Hand-over note, visit to a group of rehabilitation clinics

They want a sit-to-stand gait-training power wheelchair. A patient drives to therapy seated, is raised in a padded harness, and then walks inside the chair while it moves along and carries part of the body weight. Today that takes a wheelchair, a hoist and two therapists.

The clinics run their own fleet and repair it in their own workshop. A bent or worn piece must be exchangeable with hand tools. We expect 200 chairs a year.

What they need:
- 130 kg on the seat, even at its front edge; 100 kg in the harness; 1,000 N on the pair of armrests; 500 N on the pair of footplates.
- The harness rises at least 400 mm, in 45 s or less. One helper can lower a raised patient without power.
- Raised with 100 kg, the chair stands a 10 degree forward tilt.
- At least 300 mm clear width between the footrests for walking.
- Seated: 5 km/h or more, ramps of 1:12, and a 40 mm kerb taken forwards with staff helping.
- 24 V, to suit their chargers, which have three-pin XLR plugs and give 2 A; 500 W of drive power. Twenty lifts and two hours' driving a day, recharged within ten hours overnight.
- Doorways are 800 mm wide and 2.0 m high, passed seated. Seated length is at most 1.3 m. Lamps in the gym hang at 2.3 m.
- Between sites it travels in a van with a load opening 1.1 m high, lifted by staff: 60 kg at most.

It lives indoors, is wiped down daily and gets drinks spilt on it. Patients have weak hands and poor balance, so nothing may start or drop by itself.

For the engineers: we have a general machine shop with sheet-metal, welding and assembly bays, and regular suppliers for castings, forgings, mouldings, profiles, printed parts, springs, rubber, upholstery, electronics and surface treatment.

---

**Hips must go up and forward**

Sitting, the patient hangs near the backrest; walking, they need free floor under and behind the feet. I put the drive wheels at the rear and casters in front, with 717 mm between axle and caster stems. Driven wheels in the middle would put their gearmotors where the feet swing.

The front harness holes then travel 423 mm up and 228 mm forward. A straight mast would have to lean 28 degrees (228/423) and cross the space beside the thighs. A single swinging arm on each side would turn the armrests by its full 58.5 degrees. I choose a parallel linkage: a carriage with backrest, armrests and overhead arms, on links 465 mm long that swing from 13.7 degrees below level to 44.8 above.

**Keeping the armrests level**

Each side has two balance rods close together inside one 80 x 30 mm guard. Widely spaced rods would carry less force, but leave a scissor gap beside the patient's arm. The front cranks are 21 mm and the rear ones 23.2 mm, so the armrests lean back 8 degrees when seated and only 2 when raised.

The close spacing costs force. With 500 N at the front of one pad, 514 mm from the pivot, the moment is 257 N m. Over about 39 mm between the rods that is 6.6 kN, before the actuator relieves it. A 15 x 22 mm rod of 6061-T6 buckles at π² x 69,000 x 6,188 / 465² = 19 kN. Steel studs carry the rods, and steel bridges tie their free ends.

**A lift that holds itself**

Lifting 981 N by 0.423 m over a 270 mm stroke asks 768 N of each actuator on average. I estimate a peak of 950 N, plus 300 N of guide friction, and rate each for 1,500 N.

A Tr14 x 3 screw at 160 rpm gives 8 mm/s. At 1,500 N and a friction coefficient of 0.12 it needs 1,500 x 6.25 mm x tan 11.5° = 1.9 N m; the gear motor gives 2.2. The lead angle of 4.4 degrees is below the 7 degree friction angle, so the screw holds at rest. Greased and shaken, it may creep once friction falls below 0.074; that is to be tried under load, and the motors need a brake if it does. A ball screw would save power but run back.

The actuator is 455 mm long closed, which leaves 185 mm beyond its stroke. A 108 mm motor in line would leave 77 mm for base, nut and head, which need about 135, so the motor lies beside the screw and drives through two equal gears. A sitter on the seat's front edge pulls on each actuator with about 1,300 N, so it is held together in both directions.

Each screw ends in a 4 mm hexagon socket behind a rubber plug. Two crank keys ride on the backrest; 90 turns a side lower the patient from the top.

**The seat leaves by itself**

A seat motor would add a drive that must never run at the wrong time. Instead the seat hangs on the carriage pivot bar, and two links to the frame tip it nearly upright behind the legs. With 1,300 N at its front edge each link pulls 1,300 x 458 / 179 / 2 = 1.7 kN. At the top, link and seat lever are 89 mm short of a straight line.

**Arms that carry and fold**

Raised, the front hole is 284 mm ahead of the arm's pivot: 500 N gives 142 N m. A 12 mm hardened pin 46 mm from the pivot takes that as 3.1 kN, so the spring plunger only locks the arm. Folded back, with the backrest forward, the chair is about 950 mm high. The backrest's 8 mm lock pins do carry load, and enter hardened bushes.

**Side frames a workshop can repair**

A welded frame has fewer joints, but one bent leg scraps it. I bolt each side from a 70 x 30 mm beam, an apex bracket, a leg and a foot bracket, all 6061-T6. Two hollow dowels locate each seam, so a new piece needs no jig. One cross beam joins the sides and carries the battery.

The kerb governs the bracket flanges at the leg, which are 13 mm thick. With 10 mm I estimate 205 MPa there, and 239 between the holes, against a yield of 240; 13 mm bring these down to 121 and 141.

**Driving and stopping**

Two bought 250 W gearmotors with spring brakes turn 250 mm wheels at 127 rpm: 6 km/h. At 183 kg a 1:12 ramp asks 1,795 x (0.083 + 0.02) = 185 N; the rated 17 N m a side gives 272 N.

A 25.2 V, 15 Ah pack holds 378 Wh. Two hours at about 100 W and twenty lifts up and down take roughly 250 Wh.

The lift runs only while its key is held. A latching stop button cuts lift and drive; brakes and screws hold. Off the bottom, speed is limited to 0.6 m/s, falling to 0.25 m/s at full height.

**Two hundred a year**

- Structural plates are milled from 10 to 25 mm sheet: no tooling, with inside corners to suit 8 or 10 mm cutters.
- Beams, tubes and the battery case are sawn from profile; beams and case have webs or ribs for their main screws.
- Studs, sleeves and stems are turned from 42CrMo4.
- Link covers, housings and mudguards are ABS mouldings in plain tools, with 0.6 to 1 degree of draft.
- The control pod is printed in PA12, since its curved shell would need a tool with side cores.
- The harness, wheels, motors, battery pack, drive module and joystick are bought.

**Leads, assembly and service**

The lift and pod leads run inside the beams, and those of the pod go on through the right link. Each motor, actuator and pod lead has a plug, as has the battery.

Gearmotors go onto the beams first, while a driver still reaches their screws. Beams then join the posts and cross beam, followed by brackets, legs, casters, battery, seat, links, actuators, backrest and pod. Each actuator comes off by two pivot screws and a plug.

**Check against the brief**

Whatever is still to be worked out, tried or tested below holds up the release.

- Seat, 130 kg: to be tested. The rails see about 105 MPa, but with all the weight on the front edge the front 16 mm bar may see 200. In 6061-T6, which yields at 240, that is too close, so the three seat bars are of 7075-T6, like the pivot bar; it yields above 400.
- Harness, 100 kg: to be proof-tested; the arms see 142,000 / 2,770 = 51 MPa beside their slots, against 240, the hardened stop pins 3,100 x 7.5 / 170 = 137 MPa, and the actuators 1,250 of 1,500 N. The backrest's lock pins take 500 x 198 / 69 = 1.4 kN, or 28 MPa in shear.
- Armrests, 1,000 N: to be tested. Straight down, the bar sees 56 MPa, but a hard outward push in a transfer may reach 210. The carriage plates, which form that bar, are therefore of 7075-T6 too, and cost more.
- Footplates, 500 N: to be tested; 250 N at one free edge puts about 2.5 kN on its hinge.
- Rise: met, 423 mm at the worst hole with the lift stopped at 270 mm of stroke, as the forward tilt asks. Time: met at 24 V, with 34 s; to be tested on a nearly empty battery, where 21 V gives about 7 mm/s and 39 s.
- Lowering without power: to be tested; one helper must wind both sides in step, and turns the geared motors too.
- Forward tilt of 10 degrees: not shown yet. The 11 degrees below rest on a guessed mass and centre of the chair itself; both are to be measured, and the chair tried on a tilting platform. From the front holes the load hangs 1.94 m up and about 253 mm behind the trailing casters' contact. I put the chair's own 53 kg 0.55 m up and 340 mm behind it: (100 x 253 + 53 x 340) / (100 x 1,940 + 53 x 550) = 0.194, or 11 degrees. This sets the stroke. With 314 mm the load would hang 2.0 m up and only 130 mm behind that contact, which I estimate at 7.7 degrees; 10 degrees hold to 285 mm, so screws and limit sensors end at 270. A longer wheelbase would help but needs more room to turn. Heavy patients belong on the rear holes, and the speed limit stays.
- Walking width: met, about 355 mm between raised footplates, once the bar between the front legs is taken out.
- Speed, ramp, 24 V and 500 W: met.
- Kerb: to be tested. Flanges of 10 mm would have almost no margin; with 13 mm it is 239 x (10/13)² = 141 MPa, against 240. Dragged backwards up it fully loaded, a 10 mm flange would yield locally. Whether 13 mm stand that is still to be worked out, and until then the handbook must forbid it.
- A day's use: to be tested. Charging: the pod has a three-pin XLR socket, and 15 Ah / 2 A = 7.5 h leaves 2.5 h for the slower end of the charge; to be timed with the clinics' own chargers, which may not be made for lithium cells. The control board therefore cuts the charge itself at 29.4 V, by a circuit that the charger feeds, so it also works with the chair switched off.
- Doorway: met driving straight, 682 mm wide and 1,541 mm high. Reversing in it stays open: casters that both swing outward span 2 x (287 + 49 + 95) = 862 mm, so their stems must move in by over 31 mm a side, or the wheels shrink. Raised, it would have only about 30 mm left under a 2.0 m lintel, so it isn't to pass a door.
- Length: met, about 1,160 mm with the anti-tip bars drawn out.
- Lamps: met, about 1,970 mm raised to that stop.
- Van: met, 950 mm folded.
- Mass: to be weighed. The aim is 47 kg; I estimate 53 with the harness, still under 60.
- Spilt drinks: to be tested; battery, control box and pod have gaskets. The lift housings have none, and need them if a splash gets in. Daily wiping: to be tested on fabric, ABS and PA12 with the clinics' own cleaners.
- Nothing starts or drops by itself: to be tested; screws, brakes and lock pins hold without power. Only rubber washers keep raised footplates up; their grip is to be tried when worn.
- Exchange with hand tools: met for the bolted frame pieces, and still to be tried for worn bushes that a sleeve gets behind. Instead of a press, each workshop is to get a draw bolt with sleeves, turned by spanner, which isn't in the model yet. A bush's 1 mm wall, yielding at about 300 MPa, presses on its seat with 300 x 1 / 7.5 = 40 MPa. At a friction coefficient of 0.15 it moves at 0.15 x 40 x π x 16 x 11 = 3.3 kN, for which an M10 bolt needs about 7 N m. Missed for the pairs inside the beams, which no sleeve gets behind: an expanding puller must draw those out, and is still to be tried on them. The backrest's lock bushes sit in blind holes, so they are exchanged together with their hinge blocks, which are screwed on.

design.py (build123d, millimetres) builds the pieces and their assembly, and ends with product, the parts list, where each made piece names the folder of its shop programs. Its other words: bodies: what moves as one, the first standing still; joins: how the copies of a body hold; joints: a tree, each at 0 in the pose drawn; stops: copies that meet at the end of a range; loops: pins that close a linkage; couples: gears, screws, belts and cables; rolls: how it runs on the floor; cables: drawn only; order: each copy with the way it comes from, and how far; show: about six seconds of the product at work; along: threaded on before the wire is fixed; bends: pressed aside as the other moves; carries: the load of its use; yearly: how many are made in a year; spec: the ratings, loads, sizes and flows of such a product; drives: what moves each axis; tools: tool points with their payload. Part 1 of 5:

FILE: design.py
"""Sit-to-stand gait-training power wheelchair. x is to the user's left, the front is toward -y."""
from collections import defaultdict
from functools import cache
from math import acos, atan2, cos, degrees, dist, hypot, pi, radians, sin, sqrt, tan

from build123d import *


LEFT, RIGHT = 1, -1
SIDE_NAME = {LEFT: "left", RIGHT: "right"}
CLEAR = {3: 3.4, 4: 4.5, 5: 5.5, 6: 6.6, 8: 9}  # ISO 273 clearance holes
COUNTERBORE = {5: (9.5, 5.5), 6: (10.5, 6.5), 8: (14, 8.5)}  # for ISO 4762 heads
COUNTERSINK = {3: 6.72, 4: 8.96, 5: 11.2, 6: 13.44, 8: 17.92}  # for ISO 10642 heads
LEAD_IN = 0.4
DRAFT = 1  # of all mouldings
RUNNING = 0.05  # comes off every journal
END_PLAY = 0.4  # of every pivot; it outlasts the tolerance of rolled plate
TIGHT, SLIP = -0.02, 0.03  # reamed holes for m6 dowels
BUSH_PRESS = 0.04  # wrapped bushes are so much larger than their H7 seats


def frame(point, angle=0):
    """A frame in the side view: X runs rearward, Y up, Z to the left."""
    return Pos(*point) * Rot(0, 0, angle)


def point_of(place, *point):
    p = (place * Pos(*point)).position
    return p.X, p.Y


def polar(radius, angle, centre=(0, 0)):
    return centre[0] + radius * cos(radians(angle)), centre[1] + radius * sin(radians(angle))


def heading(a, b):
    return degrees(atan2(b[1] - a[1], b[0] - a[0]))


def seen_from(place, point):
    return point_of(place.inverse(), *point)


SIDE_VIEW = Plane.YZ.location
WORLD = frame((0, 0))

# Base frame
FRAME_X, FRAME_T, FRAME_R = 241, 24, 3
FRAME_IN, FRAME_OUT = FRAME_X - FRAME_T / 2, FRAME_X + FRAME_T / 2
BEAM = frame((-526, 506), -35)
BEAM_L, BEAM_H, BEAM_W, BEAM_WALL = 584, 70, 30, 2
BEAM_IN, BEAM_OUT = FRAME_X - BEAM_W / 2, FRAME_X + BEAM_W / 2
WEB_AT, WEB_T = 16, 10  # two webs take the screws
END_SCREWS = [(t, z) for t in (-WEB_AT, WEB_AT) for z in (-6, 6)]
SEAM_DOWEL_D, SEAM_DOWEL_L = 8, 8  # hollow dowels round the two outer screws locate each seam
BRACKET_SCREWS = [(s, t) for s in (56, 80) for t in (-WEB_AT, WEB_AT)]
BRACKET_DOWELS, DOWEL_D, DOWEL_L = [(68, t) for t in (-WEB_AT, WEB_AT)], 6, 20
MUDGUARD_SCREWS = [(463, WEB_AT), (498, WEB_AT)]
LOW_PIVOT = (102, -9)
INSERT_D = 22  # a pressed sleeve bridges the beam's chamber and seats both bushes of that pivot
LEAD_OUT_S, LEAD_IN_S = 195, 430
GROMMETS = {"Lead-out grommet": (11, BEAM_H / 2 - WEB_AT + WEB_T / 2, 8), "Lead-in grommet": (18, BEAM_WALL, 15), "Apex grommet": (13, 7, 10), "Power grommet": (12, 2, 8.6),
            "Housing grommet": (8, 2.5, 4.6), "Pod grommet": (7, 2.5, 3.6), "Crank plug": (7, 2.5, 0)}  # hole, wall and bore
JUNCTION_S, JUNCTION_L, JUNCTION_H, JUNCTION_SCREW, JUNCTION_FLOOR = 335, 108, 26, 32, 3
POST_S, POST_FLANGE, POST_TOP, POST_WALL = 493, 12, 106, 4
POST_IN = BEAM_IN - POST_FLANGE
POST_SCREWS = [(s, t) for s in (-19, 19) for t in (-WEB_AT, WEB_AT)]
CROSS_T = POST_TOP - BEAM_W / 2
PLATE_T, PLATE_W, PLATE_LOW, PLATE_HIGH = 12, 34, -75, 65
MOTOR_SCREWS = [(t, z) for t in (-62, 52) for z in (-9, 9)]
LEG = frame((-583.26, 508.53), 41)
LEG_L, LEG_H, LEG_SLOT, LEG_SLOTS, LEG_PITCH = 284, 56, (60, 17), 61, 84
LEG_SCREWS = [(t, z) for t in (-10, 10) for z in (-6, 6)]
FLANGE, LEG_FLANGE = 7, 13  # of the brackets: on the beam, and on both ends of the leg, which a caster at a step prises open
FOOT = frame((-800, 320))
FOOT_FRONT, FOOT_BOTTOM = -52, -145
FOOT_BAR_W, FOOT_BAR_T, FOOT_BAR_AT = 20, 10, (-41.5, -126)
OUTRIGGER_BOLTS = [(-5, -60), (-5, -92)]
HOLLOW_DOWEL_D, HOLLOW_DOWEL_L = 10, 10  # round those bolts
FOOTPLATE = FOOT * frame((-33, -89), -10)
FOOTPLATE_X, MOUNT_L, MOUNT_H, MOUNT_SCREW = 208, 28, 22, 7.5
MOUNT_TAPPED = 14  # the drill's point stays clear of the pin's reamed bore
FRICTION_T, KNUCKLE_GAP = 2, 1.4  # rubber washers keep a raised footplate up

# Wheels
AXLE, MOTOR_AXIS = (10, 125), (42, 160)
WHEEL_X, WHEEL_D, WHEEL_W, RIM_D = 308, 250, 54, 186
GEAR_RATIO = 24
STEM_X, STEM_Y, TRAIL = 287, -707, 49
OUTRIGGER_Z, OUTRIGGER_H = 217, 60
CASTER_D, CASTER_W, CASTER_RIM_D = 190, 50, 116
FORK_Z, FORK_T, FORK_R, FORK_GAP, FORK_W = 210, 6, 9, 58, 42
FORK_DROP = FORK_Z - CASTER_D / 2
CASTER_HUB_L, STEM_SEAT = 46, 20
STEM_FLANGE_D, STEM_FLANGE_T, M12_WASHER_T = 24, 5, 2.5  # the fork's crown is clamped between this flange and an ISO 7089 washer
STEM_BORE, HUB_BORE, SCREW_BORE = 27.99, 21.99, 25.99  # M7 seats of the 6001, 608 and 3000 bearings
TIP_Z, TIP_D, TIP_FRONT, TIP_REAR, HOLDER = 80, 25, -132, 132, 30
TIP_X, HOLDER_L, TIP_WALL, WASHER_T = FRAME_X + (PLATE_W - HOLDER) / 2, 124, 2, 1.6
TIP_KNOB_Y, ROLLER_Y, ROLLER_D, ROLLER_W = -20, 115, 60, 16
ROLLER_COLLAR, ROLLER_WELL_D, ROLLER_WELL = 2, 20, 5.5  # the axle screw's head is sunk in the roller, which runs 7 mm from the drive tyre
ROLLER_AXLE_L = ROLLER_COLLAR + ROLLER_W - ROLLER_WELL + END_PLAY
TIP_SCREWS, TIP_PLATE_T = [(-48, 22), (42, 22)], 3  # from the tube's axis
TIP_TRAVEL, TIP_GUIDE_Y, TIP_SLOT_W = 100, -12, 6  # drawn out for driving, the rollers touch at 15 degrees; a screw in a slot guides and stops the tube
GUARD_TOP, GUARD_T, GUARD_OUT, GUARD_SCREWS = 279, 3, 320, [(-30, 263), (20, 263)]

# Lift linkage
PIVOT = (-545, 640)
APEX = frame(PIVOT)
LINK_L, LINK_ANGLE = 465, -13.7
LINK = frame(PIVOT, LINK_ANGLE)
LINK_X, LINK_H, LINK_W, LINK_WALL, COVER_SEAM, COVER_DRAIN = 269, 80, 30, 2, 44, 28
DISC_R, CAP_T = 36, 2
REAR_PIVOT = point_of(LINK, LINK_L, 0)
CARRIAGE_LEAN = 8
CARRIAGE = frame(REAR_PIVOT, -CARRIAGE_LEAN)
# Two balance rods of one length lie in each link's tube, either side of its axis. The longer rear cranks level the armrests as they rise
FRONT_CRANK_R, FRONT_CRANK_ANGLE, REAR_CRANK_ANGLE = 21, -67, -63
REAR_CRANK_R = FRONT_CRANK_R * cos(radians(FRONT_CRANK_ANGLE - LINK_ANGLE)) / cos(radians(REAR_CRANK_ANGLE - CARRIAGE_LEAN - LINK_ANGLE))
FRONT_CRANKS, REAR_CRANKS = ([polar(s * r, angle) for s in (-1, 1)] for r, angle in ((FRONT_CRANK_R, FRONT_CRANK_ANGLE), (REAR_CRANK_R, REAR_CRANK_ANGLE)))
ROD_ENDS = [(point_of(APEX, *front), point_of(CARRIAGE, *rear)) for front, rear in zip(FRONT_CRANKS, REAR_CRANKS)]
RODS = {name: frame(front, heading(front, rear)) for name, (front, rear) in zip(("upper", "lower"), ROD_ENDS)}
ROD_L, ROD_X, ROD_T, ROD_W, ROD_EYE = dist(*ROD_ENDS[0]), 265, 15, 22, 13.5
STUD_COLLAR, STUD_SEAT, BRIDGE_T = 24, 4, 4  # a bridge ties each pair of studs, keeps the rods on and carries the guard
BRIDGE_IN = ROD_X + ROD_T / 2 + END_PLAY
COVER_SPACER_D, COVER_SPACER_L, COVER_SPIGOT, COVER_PLAY = 6, 5, 12, 0.2
SPINE_T, SPINE_PLAY, SPINE_NECK = 3, 0.3, 17  # a plate within each tube takes a hand's load from it to both bridges, past the covers
SPINE_IN = BRIDGE_IN + BRIDGE_T + COVER_PLAY
JOURNAL, BUSH_D, BUSH_L, BUSH_FLANGE = 14, 16, 11, 1  # plain bushes of the main pivots
SLEEVE_D, SLEEVE_BEARS, SLEEVE_FLANGE, THRUST_T = 12, 10 + END_PLAY, 2.5, 1.5
SLEEVE_SPIGOT, FOLD_D, FOLD_SPIGOT = 3, 16, 10

# Carriage, backrest and overhead arms
CARRIAGE_T, PLATE_R = 15, 2
CARRIAGE_IN = FRAME_OUT - CARRIAGE_T
CARRIAGE_X = FRAME_OUT - CARRIAGE_T / 2
BAR_BOTTOM, BAR_TIP, BAR_SLOT, BAR_SLOTS = 137, -473, 19, ((-300, -247), (-205, -154), (-112, -40))
BAR_TOP, BAR_THIN, PAD_CHANNEL = 194, 26, 16  # the bar stands up into its pad, to bear a transfer of 760 N, 15 degrees outward (ISO 7176-8)
LEAD_RAIL, LEAD_STRAPS = 10, (-70, -270)
TOP_PIVOT = (10, 154)
BLOCK_SCREWS, BLOCK_T = [(10, 86), (-12, 136)], 22
BUSH_SUNK, HEAD_SEAT = 8, 8  # the actuator's upper stud runs in one bush in the plate and one in the hinge block
PAD_SCREWS, PAD_REAR, PAD_L, PAD_W, PAD_H, PAD_DROOP = (-450, -395, -133), -58, 456, 54, 32, 4
PAD_INSERT = 11
BACK_PIVOT = (3, 179)
BACK_IN_CARRIAGE = frame(BACK_PIVOT, -2)
BACK = CARRIAGE * BACK_IN_CARRIAGE
UPRIGHT_T, UPRIGHT_W = 15, 38
UPRIGHT_OUT = CARRIAGE_IN - BLOCK_T - THRUST_T
UPRIGHT_IN = UPRIGHT_OUT - UPRIGHT_T
BACK_LOCK, BACK_BAR, BACK_FOLD, STOP_PIN_D, STOP_PIN_L, LOCK_SUNK = (0, -69), (0, 97), 80, 8, 28, 3
LOCK_PIN_D, LOCK_BUSH_D, LOCK_BUSH_L = 8, 15, 12  # the user hangs on the backrest's locks, so their pins enter hardened bushes
STOP_OFFSET = (UPRIGHT_W + STOP_PIN_D) / 2
BACK_OVER = 0.6  # the uprights can lean 0.7 mm past the locks before they meet their stop pins, so each lock pin always finds its bush
BACK_STOP = polar(STOP_OFFSET / cos(radians((BACK_FOLD + BACK_OVER) / 2)), 180 + (BACK_FOLD - BACK_OVER) / 2)
STRAP_AT, STRAP_W, STRAP_T, STRAP_SLOT = (48, 145, 242), 48, 1, (13, 59)
STRAP_SLOT_AT = 3.5
STRAP_TAIL, TAPE_L, TAPE_T = 110, 100, 2  # the ends are doubled back and closed by hook-and-loop tape
ARM_PIVOT = (62, 358)
ARM_IN_BACK = frame(ARM_PIVOT, 10)
ARM = BACK * ARM_IN_BACK
ARM_T, ARM_FOLD, ARM_HALF, ARM_TAPER, ARM_LOCK = 12, 195, 19, 0.5, polar(32, 190)
# One pin in the upright carries the harness in a seat on the arm's lug, and meets a swell on the arm's back when it is folded
ARM_STOP_D = 12
ARM_STOP = (-38.5, -ARM_HALF - ARM_STOP_D / 2)
ARM_OUT = UPRIGHT_IN - THRUST_T
ARM_IN = ARM_OUT - ARM_T
ARM_X = ARM_OUT - ARM_T / 2
HOOK_HOLE_D, HOOK_HOLE, HOOK_PITCH = 20, (-234, 473), 60
BAR_D, GRIP_D, PIN_D, PIN_HOLE, PIN_PULL = 16, 30, 6, 6.4, 8
BACK_PAD = (368, 405, 42)
BACK_PAD_AT, COVER_T, CUSHION_R, CUSHION_CORNER = 132, 1, 12, 24
SEAM, SEAM_R, SEAM_CLIP = 11, 1, 1.5  # a seam allowance, its fold and the clip at each end
HEM, ZIP, ZIP_AT = 22, (320, 24), -165  # the seat cover has a hem under its board, and the back cover a rear panel with a zip

# Seat
SEAT = frame(REAR_PIVOT, -7)
RAIL_X, RAIL_T = 200, 12
RAIL_IN, RAIL_OUT = RAIL_X - RAIL_T / 2, RAIL_X + RAIL_T / 2
SEAT_BARS, SEAT_BAR_AT, SEAT_SCREW_X = (-422, -290, -80), -107, 130
SEAT_PAD, SEAT_PAD_AT, SEAT_BOARD_T = (382, 408, 48), -251, 6
TEE_NUT_D, TEE_NUT_L = 5.5, 5  # the finished cushion is screwed to the bars from below
STAPLE, STAPLE_WIRE, STAPLES = (10, 6), (1.2, 0.6), (-140, -70, 0, 70, 140)  # along each side of the seat cover's hem
SEAT_LINK_LOW, SEAT_LINK_TOP = (-238, -117), (-255, 607)  # the seat's front edge clears the battery
SEAT_LINK_END = point_of(SEAT, *SEAT_LINK_LOW)
SEAT_LINK = frame(SEAT_LINK_TOP, heading(SEAT_LINK_TOP, SEAT_LINK_END))
SEAT_LINK_L, SEAT_LINK_T, BRACKET_T = dist(SEAT_LINK_TOP, SEAT_LINK_END), 10, 12
SEAT_LINK_X = BEAM_IN + THRUST_T + SEAT_LINK_T / 2

# Lift actuator: X runs along the screw from the lower pivot
ACT_LOW, ACT_TOP = point_of(BEAM, *LOW_PIVOT), point_of(CARRIAGE, *TOP_PIVOT)
ACT = frame(ACT_LOW, heading(ACT_LOW, ACT_TOP))
ACT_X, ACT_L = 311, dist(ACT_LOW, ACT_TOP)
STROKE = 270  # beyond 285 mm the chair with 100 kg raised no longer stands a 10 degree forward tilt
OUTER_TUBE, INNER_TUBE, TUBE_WALL, BLOCK_W = 38, 30, 2, 40
BASE_BOTTOM, BASE_SHOULDER, BASE_TOP, EAR_T = -8, 12, 36, 6
OUTER_END, INNER_START, HEAD_START, HEAD_SPIGOT = 433, 49, 438, 44
TUBE_SCREW, TUBE_PLAY, SLIDE_PLAY = (18, 12), 0.3, 0.6  # both tubes are cold-drawn to EN 754-8, and ordered within 0.15
# A sitter pulls on the actuator, so screws in shear, a shaft nut and a plate hold it together both ways
NUT_SCREW, HEAD_SCREWS, ACCESS_D, BEARING_W, RETAINER_T, RETAINER_SCREWS = 56, (404, 426), 7.5, 12, 3, [(12.5, -12.5), (-12.5, 12.5)]
RETAINER_AT, MAGNET_AT, SHAFT_NUT_H = BASE_TOP - RETAINER_T, BASE_TOP + 29, 5
NUT_D, NUT_L, NUT_FLANGE_D, NUT_FLANGE_T = INNER_TUBE - 2 * TUBE_WALL - TUBE_PLAY, 34, 28, 3
MODULE, TEETH, BACKLASH, GEAR_W, HUB_L = 1, 36, 0.08, 6.5, 6
GEAR_CENTRES = MODULE * TEETH
GEAR_AT = BASE_BOTTOM - 1 - HUB_L - GEAR_W
# Lowering without power: each screw ends in a socket for an ISO 2936 key, behind a plug in the housing; two cranked keys ride on the back bar
SCREW_TAIL, KEY_AF, KEY_SEAT = GEAR_AT - 7, 4, 6
KEY_SHANK, KEY_THROW, KEY_GRIP, KEY_X, KEY_STRAP_W = 90, 40, 60, 15, 50
SCREW_D, LEAD = 14, 3  # ISO 2904 Tr14 x 3, self-locking
HOUSING_W, HOUSING_WALL, HOUSING_FLOOR = 48, 2.5, 3
HOUSING_END, HOUSING_TOP = -34, 66
HOUSING_SCREWS = [(-2, -29), (47, -28), (172, -26), (165, 28), (135, 57), (8, 57.5), (-21, 20)]
HOUSING_LEAD, STRIP_LEAD = (HOUSING_END, 14), 124
# A wall in each half shuts the lead's duct off from the gears
DUCT_WALL, DUCT_START, DUCT_FLOOR, DUCT_SIDE, DUCT_END = 1.2, 6, GEAR_AT - 1.5, GEAR_CENTRES + MODULE * (TEETH / 2 + 1) + 1.5, BASE_BOTTOM + 1
PLUGS = {"Inline": (14, 68, 5), "Small": (10, 56, 4), "Motor": (20, 80, 8), "Battery": (22, 80, 9)}  # diameter, length and lead

# Battery and controller, in the beam's frame
CASE_S, CASE_W, CASE_H, CASE_L, CASE_WALL, END_T = 482, 152, 52, 500, 2, 3
CASE_T = POST_TOP + CASE_H / 2
CASE_TOP = POST_TOP + CASE_H
CASE_PORTS = [(s * (CASE_W / 2 - 5), t * (CASE_H / 2 - 5)) for s in (-1, 1) for t in (-1, 1)]
CASE_SCREW_X, CASE_RIB, CASE_TAPPED, CASE_LOW_TAPPED = 150, 12, 9, 8  # the holes in the ribs are blind, and keep water from the cells
PACK_W, PACK_H, PACK_PLAY, GUIDE_W, GUIDE_T = 137, 24, 0.5, 11, 1.6  # the pack slides in between ledges of the case's side walls
BOX_S, BOX_L, BOX_W, BOX_H, BOX_WALL, BOX_FLOOR, BASE_T = 494, 440, 116, 45, 2.5, 3.3, 5
BOX = SIDE_VIEW * BEAM * Plane((BOX_S, CASE_TOP, 0), x_dir=(0, 0, 1), z_dir=(0, 1, 0)).location
BASE_SCREWS = [(x, y) for x in (-135, 135) for y in (-42, 42)]
BOX_SCREWS = [(x, y) for x in (-186, 186) for y in (-27, 27)]
BOX_BOSS_D, BOX_HOLE = 12.5, 5  # for M4, with room for the scatter of the long cover's shrinkage
MODULE_X, MODULE_FOOT, MODULE_SCREWS = 65, 3.5, [(x, y) for x in (-56, 56) for y in (-30, 30)]
BOARD_X, BOARD, BOARD_SCREWS = -72, (110, 84), [(x, y) for x in (-50, 50) for y in (-37, 37)]
BOARD_T, SPACER_H = 1.6, 5
POWER_HOLE = (56, CASE_L / 2 - 12)  # the pack's lead leaves by a notch in the case's underside, and comes out with the pack, its socket and its grommet
BOX_LEADS = {"right actuator": (-108, 5), "pod": (-84, 4), "charge": (-62, 4), "left actuator": (-38, 5), "right motor": (32, 8), "battery": (62, 9),
             "left motor": (98, 8)}  # place, diameter
BOX_LEAD_Z, SEAL_ENDS, SEAL_H, SEAL_T, SEAL_SQUEEZE = 20, (-120, 112), 23, 6, 1.2
GASKET_T, GASKET_SQUEEZE, END_GASKET_T, END_SQUEEZE = 4, 1.6, 3, 1.2  # soft closed-cell EPDM foam follows cover and end plates between their screws
GASKET_INSET = 0.5  # the gasket's edge lies under the cover's rim, clear of the gate's mark
BOX_FOOT = GASKET_T - GASKET_SQUEEZE  # the cover's bosses reach through the gasket to the base, and set its squeeze
VENT, VENT_D = (-150, 0), 10  # a membrane over it lets out vapour and the horn's sound

# Joystick pod: X to the left, Y rearward, Z up from its bracket
POD_X, POD_AT, POD_BRACKET_T, POD_BRACKET_W = -262, -570, 12, 32
POD = SIDE_VIEW * CARRIAGE * Plane((POD_AT, BAR_TOP - BAR_THIN, POD_X), x_dir=(0, 0, 1), z_dir=(0, 1, 0)).location
LID = Pos(0, 0, 54) * Rot(-8.5, 0, 0)
POD_REAR, POD_NOSE, POD_W, POD_WALL, LID_H = 48, -135, 84, 2.5, 11
POD_SCREWS = [(0, -32), (7, 28)]
LID_SCREWS = [(0, -120), (-25, -34), (25, -34), (-21, 29), (21, 29)]
# A lip of the lid stands inside the body's rim, and a groove holds a gasket of closed-cell foam that the screws squeeze by a third
POD_RIM, RIM_T, LIP, LIP_H = 7, 3.5, (7.3, 8.7), 2
POD_GASKET, POD_GASKET_T, GROOVE, GROOVE_H = (2, 5), 3, (1.6, 5.4), 2
KEYS_AT, KEY_BOARD, KEY_SCREWS = -86, (52, 52), [(x, y) for x in (-22, 22) for y in (-22, 22)]
KEYS, GAUGE_AT = [(x, y) for x in (-11, 11) for y in (3, 16)], -13
KEY_BOARD_Z, STICK_D, STICK_PIVOT, STICK_SWING = 3, 30, -4, 18
SWITCH_H, STOP_AT, STOP_D, STOP_L = 5, (0, -39), 12, 18  # the keys' switches and the stop button
SOCKET_AT, SOCKET_D, SOCKET_L, SOCKET_FLANGE, SOCKET_WALL = (0, -70, 22), 24, 24, 28, 4
XLR_INSERT, XLR_SHELL, XLR_DEPTH = 15.8, 19.2, 16  # IEC 61076-2-103: the groove that takes the plug's 19 mm shell
POD_LEADS, POD_LEAD_Z, POD_LEAD_D = (-12.5, -2.5), 8, BOX_LEADS["pod"][1]
CLAMP_AT, CLAMP, CLAMP_SQUEEZE = (sum(POD_LEADS) / 2, 8), (20, 8, 2.5), 0.6  # a bar grips both leads behind their grommets
CLAMP_Z = POD_LEAD_Z + POD_LEAD_D / 2 - CLAMP_SQUEEZE

# Harness
HOOK_WIRE, HOOK_TWIST, HOOK_L, RING_WIRE, RING_R = 6, 30, 95, 5, 29
VEST_Y, VEST_HALF, VEST_FLARE, VEST_DEPTH, VEST_T, VEST_BOTTOM, VEST_SEAM = -228, 184, 0.1, 70, 22, 770, 860
WEBBING_W, WEBBING_T = 50, 2

DOWN = (Align.CENTER, Align.CENTER, Align.MAX)
UP = (Align.CENTER, Align.CENTER, Align.MIN)
PLUS_X, MINUS_X, PLUS_Y, MINUS_Y, PLUS_Z, MINUS_Z = (1, 0, 0), (-1, 0, 0), (0, 1, 0), (0, -1, 0), (0, 0, 1), (0, 0, -1)


# Sketch and hole features

def closed(runs):
    """A face from (start, middle, end) arcs or corners, with straight lines between them."""
    edges = []
    for (start, middle, end), following in zip(runs, runs[1:] + runs[:1]):
        if dist(start, end) > 1e-6:
            edges.append(Edge.make_three_point_arc(start, middle, end))
        if dist(end, following[0]) > 1e-6:
            edges.append(Edge.make_line(end, following[0]))
    face = Face(Wire(edges))
    return face if face.normal_at().Z > 0 else -face


def rounded(*corners):
    """A polygon of corners (x, y) or (x, y, radius)."""
    runs = []
    for before, corner, after in zip(corners[-1:] + corners[:-1], corners, corners[1:] + corners[:1]):
        here, radius = corner[:2], corner[2] if len(corner) > 2 else 0
        back, on = heading(here, before), heading(here, after)
        half = ((on - back + 180) % 360 - 180) / 2
        reach, inset = radius / tan(radians(abs(half))), radius / sin(radians(abs(half))) - radius
        runs.append((polar(reach, back, here), polar(inset, back + half, here), polar(reach, on, here)))
    return closed(runs)


def wrapped(*circles):
    """The outline that runs anticlockwise from circle to circle (x, y, radius); a negative radius is a hollow."""
    normals = [heading(a, b) - degrees(acos((a[2] - b[2]) / dist(a[:2], b[:2]))) for a, b in zip(circles, circles[1:] + circles[:1])]
    runs = []
    for (x, y, radius), arrive, leave in zip(circles, normals[-1:] + normals[:-1], normals):
        sweep = (leave - arrive) % 360 if radius >= 0 else -((arrive - leave) % 360)
        runs.append(tuple(polar(radius, arrive + sweep * f, (x, y)) for f in (0, 0.5, 1)))
    return closed(runs)


def slot(a, b, width):
    return wrapped((*a, width / 2), (*b, width / 2))


def on_seam(point, seams):
    """A seam is the plane X = 0 of a frame: there two plates are bolted together."""
    return any(abs(seen_from(seam, (point.X, point.Y))[0]) < 1e-3 for seam in seams)


def rims(builder, seams=()):
    """The edges round a plate's two faces, less those on its seams."""
    layers = builder.edges().filter_by(Plane.XY).group_by(Axis.Z)
    return [e for e in layers[0] + layers[-1] if not on_seam(e @ 0.5, seams)]


def spots(points, way, place=WORLD):
    """Places on a face; way points out of it."""
    return [place * Plane(p, z_dir=way).location for p in points]


def level(points, z):
    return [(*p, z) for p in points]


def holes(where, diameter, depth, lead_in=0):
    with Locations(*where):
        Cylinder(diameter / 2, depth, align=DOWN, mode=Mode.SUBTRACT)
        if lead_in:
            Cone(diameter / 2, diameter / 2 + lead_in, lead_in, align=DOWN, mode=Mode.SUBTRACT)


def counterbored(where, size, depth):
    holes(where, CLEAR[size], depth)
    holes(where, *COUNTERBORE[size])


def countersunk(where, size, depth):
    holes(where, CLEAR[size], depth, (COUNTERSINK[size] - CLEAR[size]) / 2)


def outer_pair(points):
    """The two of a seam's screws that stand in dowels."""
    return [p for p in points if p[1] > 0]


def dowel_seats(where, fit):
    holes(where, SEAM_DOWEL_D + fit, SEAM_DOWEL_L / 2 + (0.3 if fit == SLIP else 0), LEAD_IN * (fit == SLIP))


def bosses(where, diameter, height):
    with Locations(*where):
        Cylinder(diameter / 2, height, align=UP)


def drafted_bosses(where, diameter, height):
    """They stand on their small ends."""
    with Locations(*where):
        Cone(diameter / 2, diameter / 2 + height * tan(radians(DRAFT)), height, align=UP)


def wells(where, diameter, depth):
    """Drafted screw wells, by the diameter of their floors."""
    with Locations(*where):
        Cone(diameter / 2, diameter / 2 + depth * tan(radians(DRAFT)), depth, align=DOWN, mode=Mode.SUBTRACT)


def drafted(face, height, angle=DRAFT):
    """A prism along the face's normal that narrows as it rises."""
    return Solid.extrude_taper(face, face.normal_at() * height, angle)


def half_section(*corners):
    """A section (radius, z) to revolve about Z."""
    return Plane.XZ * rounded(*corners)


def turned(*corners):
    with BuildPart() as part:
        revolve(half_section(*corners), Axis.Z)
    return part.part


def ring(bore, outside, length):
    return turned((bore / 2, 0), (outside / 2, 0), (outside / 2, length), (bore / 2, length))


def box_tube(width, height, wall, radius, start, end):
    with BuildPart() as tube:
        with BuildSketch(Plane.YZ.offset(start)):
            RectangleRounded(width, height, radius)
            add(rounded(*[(i * (width / 2 - wall), j * (height / 2 - wall), radius - wall) for i, j in ((-1, -1), (1, -1), (1, 1), (-1, 1))]), mode=Mode.SUBTRACT)
        extrude(amount=end - start)
    return tube.part


def other_hand(piece):
    return mirror(piece, Plane.XY)


# Base frame

def beam_section():
    with BuildSketch() as section:
        RectangleRounded(BEAM_H, BEAM_W, 2)
        RectangleRounded(2 * WEB_AT - WEB_T, BEAM_W - 2 * BEAM_WALL, 2, mode=Mode.SUBTRACT)
        inner, outer = WEB_AT + WEB_T / 2, BEAM_H / 2 - BEAM_WALL
        with GridLocations(inner + outer, 0, 2, 1):
            RectangleRounded(outer - inner, BEAM_W - 2 * BEAM_WALL, 2, mode=Mode.SUBTRACT)
    return section.sketch


@cache
def make_rear_beam_left():
    with BuildPart() as beam:
        extrude(Plane.YZ * beam_section(), amount=BEAM_L, dir=PLUS_X)
        holes(spots([(0, *p) for p in END_SCREWS], MINUS_X) + spots([(BEAM_L, *p) for p in END_SCREWS], PLUS_X), 6, 20)
        dowel_seats(spots([(0, *p) for p in outer_pair(END_SCREWS)], MINUS_X) + spots([(BEAM_L, *p) for p in outer_pair(END_SCREWS)], PLUS_X), TIGHT)
        holes(spots(level(BRACKET_SCREWS + [(POST_S + s, t) for s, t in POST_SCREWS], -BEAM_W / 2), MINUS_Z), 6, 15)
        holes(spots(level(BRACKET_DOWELS, -BEAM_W / 2), MINUS_Z), DOWEL_D + TIGHT, DOWEL_L / 2 + 2)
        with Locations(*spots(level(BRACKET_DOWELS, DOWEL_L / 2 + 2 - BEAM_W / 2), PLUS_Z)):
            Cone((DOWEL_D + TIGHT) / 2, 0, 2.3, align=UP, mode=Mode.SUBTRACT)  # the drill's point
        holes(spots(level(MUDGUARD_SCREWS, BEAM_W / 2), PLUS_Z), 5, 12)
        holes(spots([(*LOW_PIVOT, BEAM_W / 2)], PLUS_Z), INSERT_D, BEAM_W)
        # The leads run in the middle chamber
        holes(spots([(LEAD_IN_S, 0, -BEAM_W / 2)], MINUS_Z), GROMMETS["Lead-in grommet"][0], BEAM_W / 2)
        holes(spots([(LEAD_OUT_S, -BEAM_H / 2, 0)], MINUS_Y) + spots([(JUNCTION_S, BEAM_H / 2, 0)], PLUS_Y), GROMMETS["Lead-out grommet"][0], BEAM_H / 2)
        holes(spots([(JUNCTION_S + s, BEAM_H / 2, 0) for s in (-JUNCTION_SCREW, JUNCTION_SCREW)], PLUS_Y), 2.8, BEAM_WALL)
    return beam.part


def make_rear_beam_right():
    return other_hand(make_rear_beam_left())


def make_beam_insert():
    r = (INSERT_D + BUSH_PRESS) / 2
    return turned((BUSH_D / 2, 0), (r - LEAD_IN, 0), (r, LEAD_IN), (r, BEAM_W - LEAD_IN), (r - LEAD_IN, BEAM_W), (BUSH_D / 2, BEAM_W))


def make_cross_beam():
    with BuildPart() as beam:
        extrude(beam_section(), amount=POST_IN, both=True)
        holes(spots(level(END_SCREWS, POST_IN), PLUS_Z) + spots(level(END_SCREWS, -POST_IN), MINUS_Z), 6, 20)
        dowel_seats(spots(level(outer_pair(END_SCREWS), POST_IN), PLUS_Z) + spots(level(outer_pair(END_SCREWS), -POST_IN), MINUS_Z), TIGHT)
        holes(spots([(s, BEAM_W / 2, z) for s in (-WEB_AT, WEB_AT) for z in (-CASE_SCREW_X, CASE_SCREW_X)], PLUS_Y), CLEAR[5], BEAM_W)
    return beam.part


def post_window():
    return rounded((-25, 44, 7), (25, 44, 7), (25, 68, 7), (-25, 68, 7))


def make_post():
    """Its Z = 0 lies on the inner face."""
    width = BEAM_OUT - POST_IN
    with BuildPart() as post:
        with BuildSketch():
            add(rounded((-BEAM_H / 2, -BEAM_H / 2, 6), (BEAM_H / 2, -BEAM_H / 2, 6), (BEAM_H / 2, POST_TOP), (-BEAM_H / 2, POST_TOP)))
        extrude(amount=width)
        extrude(post_window(), amount=width - POST_WALL, mode=Mode.SUBTRACT)
        with Locations((0, 0, width)):
            Box(BEAM_H, BEAM_H, BEAM_W, align=DOWN, mode=Mode.SUBTRACT)
        holes(spots(level(POST_SCREWS, 0), MINUS_Z), CLEAR[6], POST_FLANGE)
        counterbored(spots([(s, CROSS_T + t, width) for s, t in END_SCREWS], PLUS_Z), 6, width)
        dowel_seats(spots([(s, CROSS_T + t, 0) for s, t in outer_pair(END_SCREWS)], MINUS_Z), SLIP)
    return post.part


def make_motor_plate():
    """Its Z = 0 lies on the beam's end; it has dowel seats for either side."""
    with BuildPart() as plate:
        with BuildSketch():
            with Locations(((PLATE_LOW + PLATE_HIGH) / 2, 0)):
                RectangleRounded(PLATE_HIGH - PLATE_LOW, PLATE_W, 3)
        extrude(amount=PLATE_T)
        counterbored(spots(level(END_SCREWS, PLATE_T), PLUS_Z), 6, PLATE_T)
        dowel_seats(spots(level(END_SCREWS, 0), MINUS_Z), SLIP)
        holes(spots(level(MOTOR_SCREWS, PLATE_T), PLUS_Z), CLEAR[6], PLATE_T)
    return plate.part


APEX_SEAMS = [APEX.inverse() * LEG, APEX.inverse() * BEAM]
LEG_SEAMS = [frame((0, 0)), frame((-LEG_L, 0))]
FOOT_SEAMS = [FOOT.inverse() * LEG * Pos(-LEG_L, 0)]


def apex_outline():
    leg, beam = APEX_SEAMS
    corner = (leg * Pos(LEG_FLANGE, 0)).y_axis.intersect((beam * Pos(-FLANGE, 0)).y_axis)  # where the two flanges meet
    with BuildSketch() as outline:
        add(wrapped((*point_of(leg, 0, LEG_H / 2), 0), (*point_of(leg, 0, -LEG_H / 2), 0), (*point_of(beam, 0, -BEAM_H / 2), 0), (*point_of(beam, 0, BEAM_H / 2), 0),
                    (45, -60, -38), (0, 0, DISC_R), (63, -62, 120)))
        add(rounded((-46, -69, 7), (-3, -69, 7), (-3, -41, 5), (-24, -35, 25), (-35, -14, 5), (-45, -42, 60)), mode=Mode.SUBTRACT)
        add(rounded((-43, -80, 8), (*point_of(leg, LEG_FLANGE, 20), 5), (corner.X, corner.Y, 5),
                    (*point_of(beam, -FLANGE, 26), 4.5), (7, -96, 20), (-4, -80, 5)), mode=Mode.SUBTRACT)
    return outline.sketch


@cache
def make_apex_bracket_left():
    leg, beam = APEX_SEAMS
    with BuildPart() as apex:
        extrude(apex_outline(), amount=FRAME_T / 2, both=True)
        fillet(rims(apex, APEX_SEAMS), FRAME_R)
        stud_seats(spots(level(FRONT_CRANKS, FRAME_T / 2), PLUS_Z), 20)
        holes(spots([(0, *p) for p in LEG_SCREWS], MINUS_X, leg), CLEAR[6], LEG_FLANGE + 1)
        holes(spots([(0, *p) for p in END_SCREWS], PLUS_X, beam), CLEAR[6], FLANGE + 1)
        dowel_seats(spots([(0, *p) for p in outer_pair(LEG_SCREWS)], MINUS_X, leg) + spots([(0, *p) for p in outer_pair(END_SCREWS)], PLUS_X, beam), SLIP)
        holes(spots([(0, 0, 0)], PLUS_X, beam), GROMMETS["Apex grommet"][0], FLANGE + 1)
    return apex.part


def make_apex_bracket_right():
    return other_hand(make_apex_bracket_left())


def make_apex_cap():
    with BuildPart() as cap:
        Cylinder(DISC_R - 2, CAP_T, align=UP)
    return cap.part


def leg_outline():
    with BuildSketch() as outline:
        Rectangle(LEG_L, LEG_H, align=(Align.MAX, Align.CENTER))
        with Locations(*[(-LEG_SLOTS - k * LEG_PITCH, 0) for k in range(3)]):
            SlotOverall(*LEG_SLOT, mode=Mode.SUBTRACT)
    return outline.sketch


def make_front_leg():
    with BuildPart() as leg:
        extrude(leg_outline(), amount=FRAME_T / 2, both=True)
        fillet(rims(leg, LEG_SEAMS), FRAME_R)
        holes(spots([(0, *p) for p in LEG_SCREWS], PLUS_X) + spots([(-LEG_L, *p) for p in LEG_SCREWS], MINUS_X), 6, 18)
        dowel_seats(spots([(0, *p) for p in outer_pair(LEG_SCREWS)], PLUS_X) + spots([(-LEG_L, *p) for p in outer_pair(LEG_SCREWS)], MINUS_X), TIGHT)
    return leg.part


def foot_outline():
    (leg,), (bar_y, bar_z), gap = FOOT_SEAMS, FOOT_BAR_AT, FOOT_BAR_T / 2 + 0.2
    with BuildSketch() as outline:
        add(rounded(point_of(leg, 0, LEG_H / 2), (FOOT_FRONT, -8, 55), (FOOT_FRONT, bar_z + gap), (bar_y + 16, bar_z + gap, gap), (bar_y + 16, bar_z - gap, gap),
                    (FOOT_FRONT, bar_z - gap), (FOOT_FRONT, FOOT_BOTTOM), (12, FOOT_BOTTOM, 25), (12, -26.5, 10), point_of(leg, 0, -LEG_H / 2)))
        add(rounded((-44, -45, 5), (4, -45, 5), (*point_of(leg, -LEG_FLANGE, -20), 5), (*point_of(leg, -LEG_FLANGE, 21), 5), (-44, -10, 45)), mode=Mode.SUBTRACT)
    return outline.sketch


@cache
def make_foot_bracket_left():
    (leg,), (bar_y, bar_z) = FOOT_SEAMS, FOOT_BAR_AT
    with BuildPart() as foot:
        extrude(foot_outline(), amount=FRAME_T / 2, both=True)
        fillet(rims(foot, FOOT_SEAMS), FRAME_R)
        holes(spots([(0, *p) for p in LEG_SCREWS], PLUS_X, leg), CLEAR[6], LEG_FLANGE + 1)
        dowel_seats(spots([(0, *p) for p in outer_pair(LEG_SCREWS)], PLUS_X, leg), SLIP)
        counterbored(spots(level(OUTRIGGER_BOLTS, -FRAME_T / 2), MINUS_Z), 8, FRAME_T)
        holes(spots(level(OUTRIGGER_BOLTS, FRAME_T / 2), PLUS_Z), HOLLOW_DOWEL_D + TIGHT, HOLLOW_DOWEL_L / 2)
        counterbored(spots([(s * MOUNT_SCREW, 0, FRAME_T / 2) for s in (-1, 1)], PLUS_Z, FOOT.inverse() * FOOTPLATE), 6, FRAME_T)
        holes(spots([(bar_y, FOOT_BOTTOM, 0)], MINUS_Y), 10, bar_z - FOOT_BOTTOM)
    return foot.part


def make_foot_bracket_right():
    return other_hand(make_foot_bracket_left())


def make_foot_bar():
    with BuildPart() as bar:
        Box(FOOT_BAR_W, FOOT_BAR_T, 2 * FRAME_OUT)
        holes(spots([(0, FOOT_BAR_T / 2, s * FRAME_X) for s in (-1, 1)], PLUS_Y), PIN_HOLE, FOOT_BAR_T)
    return bar.part


def make_footplate_mount():
    """Its X is the hinge's axis, and its Z points at the foot bracket."""
    reach = FRAME_IN - FOOTPLATE_X
    with BuildPart() as mount:
        extrude(Plane.YZ * rounded((-MOUNT_H / 2, reach), (-MOUNT_H / 2, -MOUNT_H / 2, MOUNT_H / 2), (MOUNT_H / 2, -MOUNT_H / 2, MOUNT_H / 2), (MOUNT_H / 2, reach)), amount=MOUNT_L / 2, both=True)
        holes(spots([(MOUNT_L / 2, 0, 0)], PLUS_X), 8 + TIGHT, MOUNT_L, LEAD_IN)
        holes(spots([(s * MOUNT_SCREW, 0, reach) for s in (-1, 1)], PLUS_Z), 6, MOUNT_TAPPED)
    return mount.part


TREAD_Y, TREAD_EDGE, TREAD_H, RIB_T, KNUCKLE, FOOTPLATE_TIP = -13, 2.5, 17, 3.2, 36, -168

@cache
def footplate_moulding():
    """X runs rearward on the hinge's axis, Y up; the heel under the mount bears on the foot bracket."""
    heel, front, rear, parting, bottom = FRAME_IN - FOOTPLATE_X, -80, 56, TREAD_Y - TREAD_EDGE, TREAD_Y - TREAD_H
    under = lambda y: Plane((0, y, 0), x_dir=PLUS_X, z_dir=MINUS_Y)
    outline = under(parting) * rounded((front, heel, 10), (front, -110, 200), (front + 16, FOOTPLATE_TIP, 14), (rear - 2, FOOTPLATE_TIP, 8), (rear, heel, 8))
    with BuildPart() as plate:
        add([drafted(outline, parting - bottom), drafted(-outline, TREAD_EDGE, 30)])
        with BuildSketch(under(bottom)) as cells:  # ribs
            add(Face(under(parting).to_local_coords(outline).outer_wire().offset_2d(-RIB_T)))
            with Locations(*[(x, 0) for x in (-42, 0, 38)]):
                Rectangle(RIB_T - 0.6, 400, mode=Mode.SUBTRACT)
            with Locations(*[(0, z) for z in range(-20, FOOTPLATE_TIP + 20, -37)]):
                Rectangle(200, RIB_T - 0.6, mode=Mode.SUBTRACT)
        add([drafted(-cell, TREAD_H - 3.8) for cell in cells.sketch.faces()], mode=Mode.SUBTRACT)
        extrude(Plane.YZ * rounded((bottom, 0), (bottom, heel), (bottom + 9, heel), (bottom + 2.7, heel / 2)), amount=-front, both=True, mode=Mode.SUBTRACT)
        with BuildSketch(under(TREAD_Y)):
            with Locations(*[(-10 + 10.5 * i, -88 + 15 * j) for i in range(-4, 5) for j in range(-4, 5) if (i + j) % 2 == 0]):
                Polygon((-8.8, 0), (0, -12.6), (8.8, 0), (0, 12.6), align=None)
        extrude(amount=1, mode=Mode.SUBTRACT)
        for side in (-1, 1):
            for inset, mode in ((0, Mode.ADD), (RIB_T, Mode.SUBTRACT)):
                low, start, end = TREAD_Y - (3.8 if inset else 0), MOUNT_L / 2 + KNUCKLE_GAP + inset, KNUCKLE - inset
                with BuildPart(mode=mode):
                    extrude(Plane.YZ * wrapped((0, 0, 10.5 - inset), (low, 12 - inset, 0), (low, inset - 17, 0)), amount=KNUCKLE, both=True)
                    add(drafted(-(under(low) * rounded((side * start, -20), (side * end, -20), (side * end, 20), (side * start, 20))), 30), mode=Mode.INTERSECT)
    return plate.part


@cache
def make_footplate_left():
    with BuildPart() as plate:
        add(footplate_moulding())
        holes(spots([(KNUCKLE, 0, 0)], PLUS_X), 8.3, 2 * KNUCKLE)
    return plate.part


def make_footplate_right():
    return other_hand(make_footplate_left())


OUTRIGGER_SIDE = [(41, -117), (52, 0)]
REFLECTOR_AT = 0.64


def outrigger_outline():
    with BuildSketch() as outline:
        add(rounded((0, -117), (*OUTRIGGER_SIDE[0], 36), (*OUTRIGGER_SIDE[1], 0), (52, 18, 18), (16, 18, 18), (16, -10, 20), (22, -30, 40), (19, -86, 17), (0, -86)))
        add(rounded((26.5, -21, 4.5), (27, -57, 4.5), (43, -60, 4.5), (46.5, -21, 4.5)), mode=Mode.SUBTRACT)
        add(rounded((26, -61, 4.5), (23, -86, 4.5), (23, -107, 4.5), (39, -92, 16), (42.5, -64, 4.5)), mode=Mode.SUBTRACT)
    return outline.sketch


@cache
def make_outrigger_left():
    """X runs outward from the foot bracket and Y rearward, from the stem."""
    stem = STEM_X - FRAME_OUT
    with BuildPart() as arm:
        extrude(outrigger_outline(), amount=OUTRIGGER_H)
        holes(spots([(stem, 0, 0)], MINUS_Z), STEM_BORE, 8, LEAD_IN)
        holes(spots([(stem, 0, OUTRIGGER_H)], PLUS_Z), STEM_BORE, STEM_SEAT, LEAD_IN)
        holes(spots([(stem, 0, OUTRIGGER_H)], PLUS_Z), 24, OUTRIGGER_H)
        bolts = spots([(0, y - STEM_Y, z - OUTRIGGER_Z) for y, z in (point_of(FOOT, *p) for p in OUTRIGGER_BOLTS)], MINUS_X)
        holes(bolts, HOLLOW_DOWEL_D + SLIP, HOLLOW_DOWEL_L / 2 + 0.5)
        holes(bolts, 8, 19)
    return arm.part


def make_outrigger_right():
    return mirror(make_outrigger_left(), Plane.YZ)


def make_reflector():
    with BuildPart() as reflector:
        with BuildSketch():
            SlotOverall(84, 30)
        extrude(amount=1.5)
        chamfer(reflector.edges().group_by(Axis.Z)[-1], 0.8)
    return reflector.part


# Casters

FORK_SLOTS = [((-11, -48), (-22, -64), 11), ((-30, -79), (-38, -94), 9)]
FORK_BEND, FORK_HOLE = -FORK_R - FORK_T, 12.2


def fork_cheek():
    """One cheek below its bend: Y rearward, and Z up from the crown."""
    with BuildSketch() as cheek:
        add(wrapped((FORK_W / 2, FORK_BEND, 0), (-FORK_W / 2, FORK_BEND, 0), (-FORK_W / 2 - 30, -30, -30), (-TRAIL, -FORK_DROP, 15), (FORK_W / 2 - 45, -22, 45)))
        add([slot(*s) for s in FORK_SLOTS], mode=Mode.SUBTRACT)
        with Locations((-TRAIL, -FORK_DROP)):
            Circle(4.1, mode=Mode.SUBTRACT)
    return cheek.sketch


def make_caster_fork():
    inner, outer = FORK_GAP / 2, FORK_GAP / 2 + FORK_T
    with BuildPart() as fork:
        extrude(half_section((-outer, FORK_BEND), (-outer, 0, FORK_R + FORK_T), (outer, 0, FORK_R + FORK_T), (outer, FORK_BEND),
                             (inner, FORK_BEND), (inner, -FORK_T, FORK_R), (-inner, -FORK_T, FORK_R), (-inner, FORK_BEND)), amount=FORK_W / 2, both=True)
        for x in (-outer, inner):
            extrude(Plane.YZ.offset(x) * fork_cheek(), amount=FORK_T, dir=PLUS_X)
        holes([Pos(0, 0, 0)], FORK_HOLE, FORK_T)
    return fork.part


STEM_COLLAR = OUTRIGGER_Z - FORK_Z
STEM_TOP = STEM_COLLAR + OUTRIGGER_H - STEM_SEAT + 8


def make_caster_stem():
    """M12 at both ends; the flange lies on the fork's crown, and the collar on the bearing's inner ring."""
    low, high, flange = -FORK_T - M12_WASHER_T - 16, STEM_TOP + 16, STEM_FLANGE_D / 2
    return turned((0, low), (4.8, low), (6, low + 1.2), (6, 0), (flange, 0), (flange, STEM_FLANGE_T), (8.5, STEM_FLANGE_T), (8.5, STEM_COLLAR),
                  (5.995, STEM_COLLAR), (5.995, high - 1.2), (4.8, high), (0, high))


def make_stem_spacer():
    return ring(12.2, 16, OUTRIGGER_H - STEM_SEAT - 8)


def make_stem_cap():
    return turned((12.5, -5), (14.04, -5), (14.04, 0), (17.5, 0), (17.5, 3, 2), (11, 9, 14), (0, 9), (0, 7), (9, 7, 3), (12.5, 3))


def make_caster_axle():
    half = FORK_GAP / 2 + FORK_T - 0.2
    with BuildPart() as axle:
        Cylinder(3.99, 2 * half)
        chamfer(axle.edges().filter_by(GeomType.CIRCLE), LEAD_IN)
        holes(spots([(0, 0, half)], PLUS_Z) + spots([(0, 0, -half)], MINUS_Z), 5, 13)
    return axle.part


def make_axle_spacer():
    return ring(8.2, 12, (FORK_GAP - CASTER_HUB_L) / 2)


def make_hub_spacer():
    return ring(8.2, 12, CASTER_HUB_L - 14)


def make_caster_rim():
    rim, hub = CASTER_RIM_D / 2, CASTER_HUB_L / 2
    with BuildPart() as wheel:
        revolve(half_section((rim - 7, -13), (rim - 4, -19, 2), (rim, -19, 1), (rim, 19, 1), (rim - 4, 19, 2), (rim - 7, 13)))
        Cylinder(15, CASTER_HUB_L)
        with BuildSketch():
            with PolarLocations(0, 5):
                add(rounded((13, -2), (31, -2), (48, -21), (50, -17), (35, 0), (50, 17), (48, 21), (31, 2), (13, 2)))
        extrude(amount=6, both=True)
        holes(spots([(0, 0, hub)], PLUS_Z) + spots([(0, 0, -hub)], MINUS_Z), HUB_BORE, 7)
        holes(spots([(0, 0, hub)], PLUS_Z), 18, CASTER_HUB_L)
    return wheel.part


def make_caster_tyre():
    rim, outside, half = CASTER_RIM_D / 2, CASTER_D / 2, CASTER_W / 2
    with BuildPart() as tyre:
        revolve(half_section((rim, -18), (rim + 9, -half, 12), (outside, -half, 22), (outside, half, 22), (rim + 9, half, 12), (rim, 18)))
        for z, radius in ((-15, 91.4), (-9, 94.2), (-3, outside), (3, outside), (9, 94.2), (15, 91.4)):
            revolve(half_section((radius - 1.6, z - 0.7), (radius + 2, z - 0.7), (radius + 2, z + 0.7), (radius - 1.6, z + 0.7)), mode=Mode.SUBTRACT)
    return tyre.part


# Gearmotors and drive wheels. The gearmotors' Z is the distance from the middle of the chair.

MOTOR_OFFSET = (MOTOR_AXIS[0] - AXLE[0], MOTOR_AXIS[1] - AXLE[1])
GEAR_CASE_BOTTOM = TIP_Z + HOLDER / 2
TIP_CASE_SCREWS = [(y - AXLE[0], TIP_Z + z - AXLE[1]) for y, z in TIP_SCREWS]


@cache
def make_gear_case_left():
    face = frame(AXLE).inverse() * BEAM * Pos(BEAM_L + PLATE_T, 0)
    bottom = GEAR_CASE_BOTTOM - AXLE[1]
    with BuildPart() as case:
        with BuildSketch(Plane.XY.offset(FRAME_X - PLATE_W / 2)):
            add(wrapped((*point_of(face, 0, PLATE_HIGH), 0), (*point_of(face, 0, PLATE_LOW), 0), (-78, bottom + 4, 4), (46, bottom + 12, 12), (*MOTOR_OFFSET, 54)))
        extrude(amount=PLATE_W)
        bosses([Pos(*MOTOR_OFFSET, 192)], 100, 74)
        bosses([Pos(*polar(50, 20 + 60 * k, MOTOR_OFFSET), 194) for k in (0, 1, 2, 3, 4, 5)], 10, 31)
        bosses([Pos(0, 0, 226)], 58, 42)
        bosses([Pos(0, 0, 268)], 42, 12)
        with BuildSketch(Plane.XY.offset(FRAME_X - PLATE_W / 2)):  # cast ribs
            add([slot(polar(48, heading(MOTOR_OFFSET, end), MOTOR_OFFSET), end, 4) for end in ((-68, bottom + 6), (-32, bottom + 6), (-42, 20), (34, bottom + 6))])
        extrude(amount=-8)
        # Rooms of the motor and the gears
        holes([Pos(*MOTOR_OFFSET, 226)], 90, 30)
        holes([Pos(*MOTOR_OFFSET, 256)], 40, 24)
        holes([Pos(*MOTOR_OFFSET, 232)], 10.1, 42)
        holes([Pos(0, 0, 256)], 55.5, 20)
        holes([Pos(0, 0, 278)], 35, 22)
        holes([Pos(0, 0, 280)], 17.2, 2)
        holes(spots([(0, t, FRAME_X + z) for t, z in MOTOR_SCREWS], MINUS_X, face), 6, 12)
        holes(spots(level(TIP_CASE_SCREWS, TIP_X + HOLDER / 2), PLUS_Z), 6, 13)
    return case.part


def make_gear_case_right():
    return other_hand(make_gear_case_left())


def make_drive_stator():
    with BuildPart() as stator:
        with BuildSketch(Plane.XY.offset(201)):
            Circle(45)
            Circle(26.5, mode=Mode.SUBTRACT)
            with PolarLocations(34.5, 12):
                Rectangle(10, 6, mode=Mode.SUBTRACT)
        extrude(amount=20)
    return stator.part


def make_drive_rotor():
    """Magnet drum, brake disc and pinion on one shaft."""
    return turned((0, 160), (5, 160), (5, 184), (24, 184), (24, 187), (5, 187), (5, 201), (26, 201), (26, 221), (5, 221), (5, 238), (19, 238), (19, 254), (0, 254))


def make_output_shaft():
    """17 mm with a DIN 6885 key 5 x 5, and M12."""
    with BuildPart() as shaft:
        revolve(half_section((0, 237), (27.3, 237), (27.3, 255), (8.5, 255), (8.5, 257), (17.45, 257), (17.45, 277), (8.5, 277), (8.5, 280.5), (11, 280.5), (11, 284), (8.5, 284), (8.5, 317.5), (6, 317.5), (6, 336), (0, 336)))
        with Locations((0, 8, 302)):
            Box(5, 5, 26)
    return shaft.part


def make_brake_cover():
    with BuildPart() as cover:
        revolve(half_section((0, 150), (32, 150, 5), (34, 188), (38, 188), (38, 192), (31, 192), (29.5, 153), (0, 153)))
        holes([Pos(0, 0, 151)], 40, 1)
        bosses([Pos(*polar(24, 120 * k), 148.5) for k in range(3)], 5.5, 1.5)  # screw heads
    return cover.part


def make_brake_coil():
    return turned((6, 153), (28, 153), (28, 183.7), (6, 183.7))


def make_brake_lever():
    """The red release lever, which straddles the cover."""
    with BuildPart() as lever:
        with BuildSketch(Plane.XY.offset(166)):
            add(rounded((-52, 54, 3), (-58, 48, 3), (-34, 22, 8), (-39, -3, 2), (0, 0), (3, 39, 2), (-24, 33, 8)))
            Circle(33.2, mode=Mode.SUBTRACT)
        extrude(amount=7)
    return lever.part


def make_drive_rim():
    rim, half = RIM_D / 2, 22
    with BuildPart() as wheel:
        revolve(half_section((8.5, -24), (16, -24), (16, -6), (rim - 12, -6), (rim - 10, -half), (rim, -half), (rim, half - 6), (rim - 9, half - 6), (rim - 12, -2), (22, -2), (22, 10), (8.5, 10)))
        with Locations((0, 8.3, -7)):
            Box(5, 5, 34, mode=Mode.SUBTRACT)
        bosses([Pos(*polar(56, 30 + 60 * k), -2) for k in range(6)], 14, 8)
    return wheel.part


def make_rim_face():
    """The bright half of the rim, with three twin spokes."""
    rim = RIM_D / 2
    with BuildPart() as face:
        revolve(half_section((rim - 9, 16), (rim, 16), (rim, 24, 2), (rim - 9, 26, 2)))
        revolve(half_section((22, 10), (22, -2), (26, -2), (26, 18), (33, 22), (33, 29, 1), (24, 30), (24, 10)))
        with PolarLocations(0, 3, start_angle=30):
            for s in (-1, 1):
                with Locations(Pos(57, s * 14.5, 23.5) * Rot(0, 0, s * 4) * Rot(0, 4, 0)):
                    Box(59, 6, 7)
    return face.part


def make_hub_cap():
    return turned((22, 22), (24.04, 22), (24.04, 31, 1), (12, 33, 40), (0, 33), (0, 31), (22, 29))


def make_drive_tyre():
    rim, outside, half = RIM_D / 2, WHEEL_D / 2, WHEEL_W / 2
    with BuildPart() as tyre:
        revolve(half_section((rim, -22), (rim + 7, -half, 10), (outside, -half, 20), (outside, half, 20), (rim + 7, half, 10), (rim, 22)))
        with PolarLocations(0, 44):
            with Locations(*[Pos(outside - 3.2, 0, s * 18.5) * Rot(0, -s * 36, 0) * Rot(s * 28, 0, 0) for s in (-1, 1)]):
                Box(9, 2, 30, mode=Mode.SUBTRACT)
        revolve(half_section((outside - 2, -1), (outside + 1, -1), (outside + 1, 1), (outside - 2, 1)), mode=Mode.SUBTRACT)
        for s in (-1, 1):  # a groove on each shoulder
            revolve(half_section((outside - 2.4, s * 9.3), (outside + 1, s * 9.3), (outside + 1, s * 10.7), (outside - 2.4, s * 10.7)), mode=Mode.SUBTRACT)
    return tyre.part


def make_anti_tip_holder():
    """Its Z points outward."""
    with BuildPart() as holder:
        add(box_tube(HOLDER, HOLDER, TIP_WALL, 2, -HOLDER_L / 2, HOLDER_L / 2))
        holes(spots([(TIP_KNOB_Y, 0, -HOLDER / 2)], MINUS_Z) + spots([(TIP_GUIDE_Y, 0, HOLDER / 2)], PLUS_Z), CLEAR[5], TIP_WALL)
    return holder.part


def make_anti_tip_plate():
    """It is welded to the holder, and its ears lie on the gear case."""
    (front, up), (rear, _), ear = *TIP_SCREWS, 7
    low, waist, top = -10, 13, up + ear
    with BuildPart() as plate:
        with BuildSketch():
            add(rounded((front - ear, low, 3), (rear + ear, low, 3), (rear + ear, top, 6), (rear - ear, top, 6), (rear - ear, waist, 3), (front + ear, waist, 3), (front + ear, top, 6), (front - ear, top, 6)))
        extrude(amount=TIP_PLATE_T)
        holes(spots(level(TIP_SCREWS, TIP_PLATE_T), PLUS_Z), CLEAR[6], TIP_PLATE_T)
        holes([Pos(TIP_GUIDE_Y, 0, TIP_PLATE_T)], 5, TIP_PLATE_T)
    return plate.part


def tip_slot():
    """Its ends meet the M5 guide screw."""
    play = (TIP_SLOT_W - 5) / 2
    return slot((TIP_GUIDE_Y - TIP_TRAVEL + play, 0), (TIP_GUIDE_Y - play, 0), TIP_SLOT_W)


def make_anti_tip_tube():
    with BuildPart() as tube:
        with BuildSketch(Plane.YZ.offset(TIP_FRONT)):
            Circle(TIP_D / 2)
            Circle(TIP_D / 2 - TIP_WALL, mode=Mode.SUBTRACT)
        extrude(amount=TIP_REAR - TIP_FRONT)
        extrude(tip_slot(), amount=TIP_D, mode=Mode.SUBTRACT)
        holes(spots([(ROLLER_Y, 0, TIP_D / 2)], PLUS_Z), SLEEVE_D, TIP_D)
    return tube.part


def make_tube_plug():
    ribs = TIP_D / 2 - 1.95
    return turned((0, 3), (TIP_D / 2, 3, 1.5), (TIP_D / 2, 0), (ribs, 0), (ribs, -9), (8, -9), (8, 0), (0, 0))


def make_clamp_knob():
    return turned((0, -10), (2.5, -10), (2.5, 0), (7, 0), (7, 4), (13, 6), (13, 15, 3), (0, 15))


def make_anti_tip_roller():
    bore, well, r, floor = SLEEVE_D / 2 + 0.05, ROLLER_WELL_D / 2, ROLLER_D / 2, ROLLER_W - ROLLER_WELL
    return turned((bore, 0), (r - 3, 0), (r, 3), (r, ROLLER_W - 3), (r - 3, ROLLER_W), (well, ROLLER_W), (well, floor), (bore, floor))


def make_roller_sleeve():
    """The roller's axle; it passes right through the tube."""
    r, low, high = (SLEEVE_D - RUNNING) / 2, -TIP_D - 0.2, ROLLER_AXLE_L
    return turned((3.2, low), (r - LEAD_IN, low), (r, low + LEAD_IN), (r, 0), (9, 0), (9, ROLLER_COLLAR), (r, ROLLER_COLLAR), (r, high - LEAD_IN), (r - LEAD_IN, high), (3.2, high))
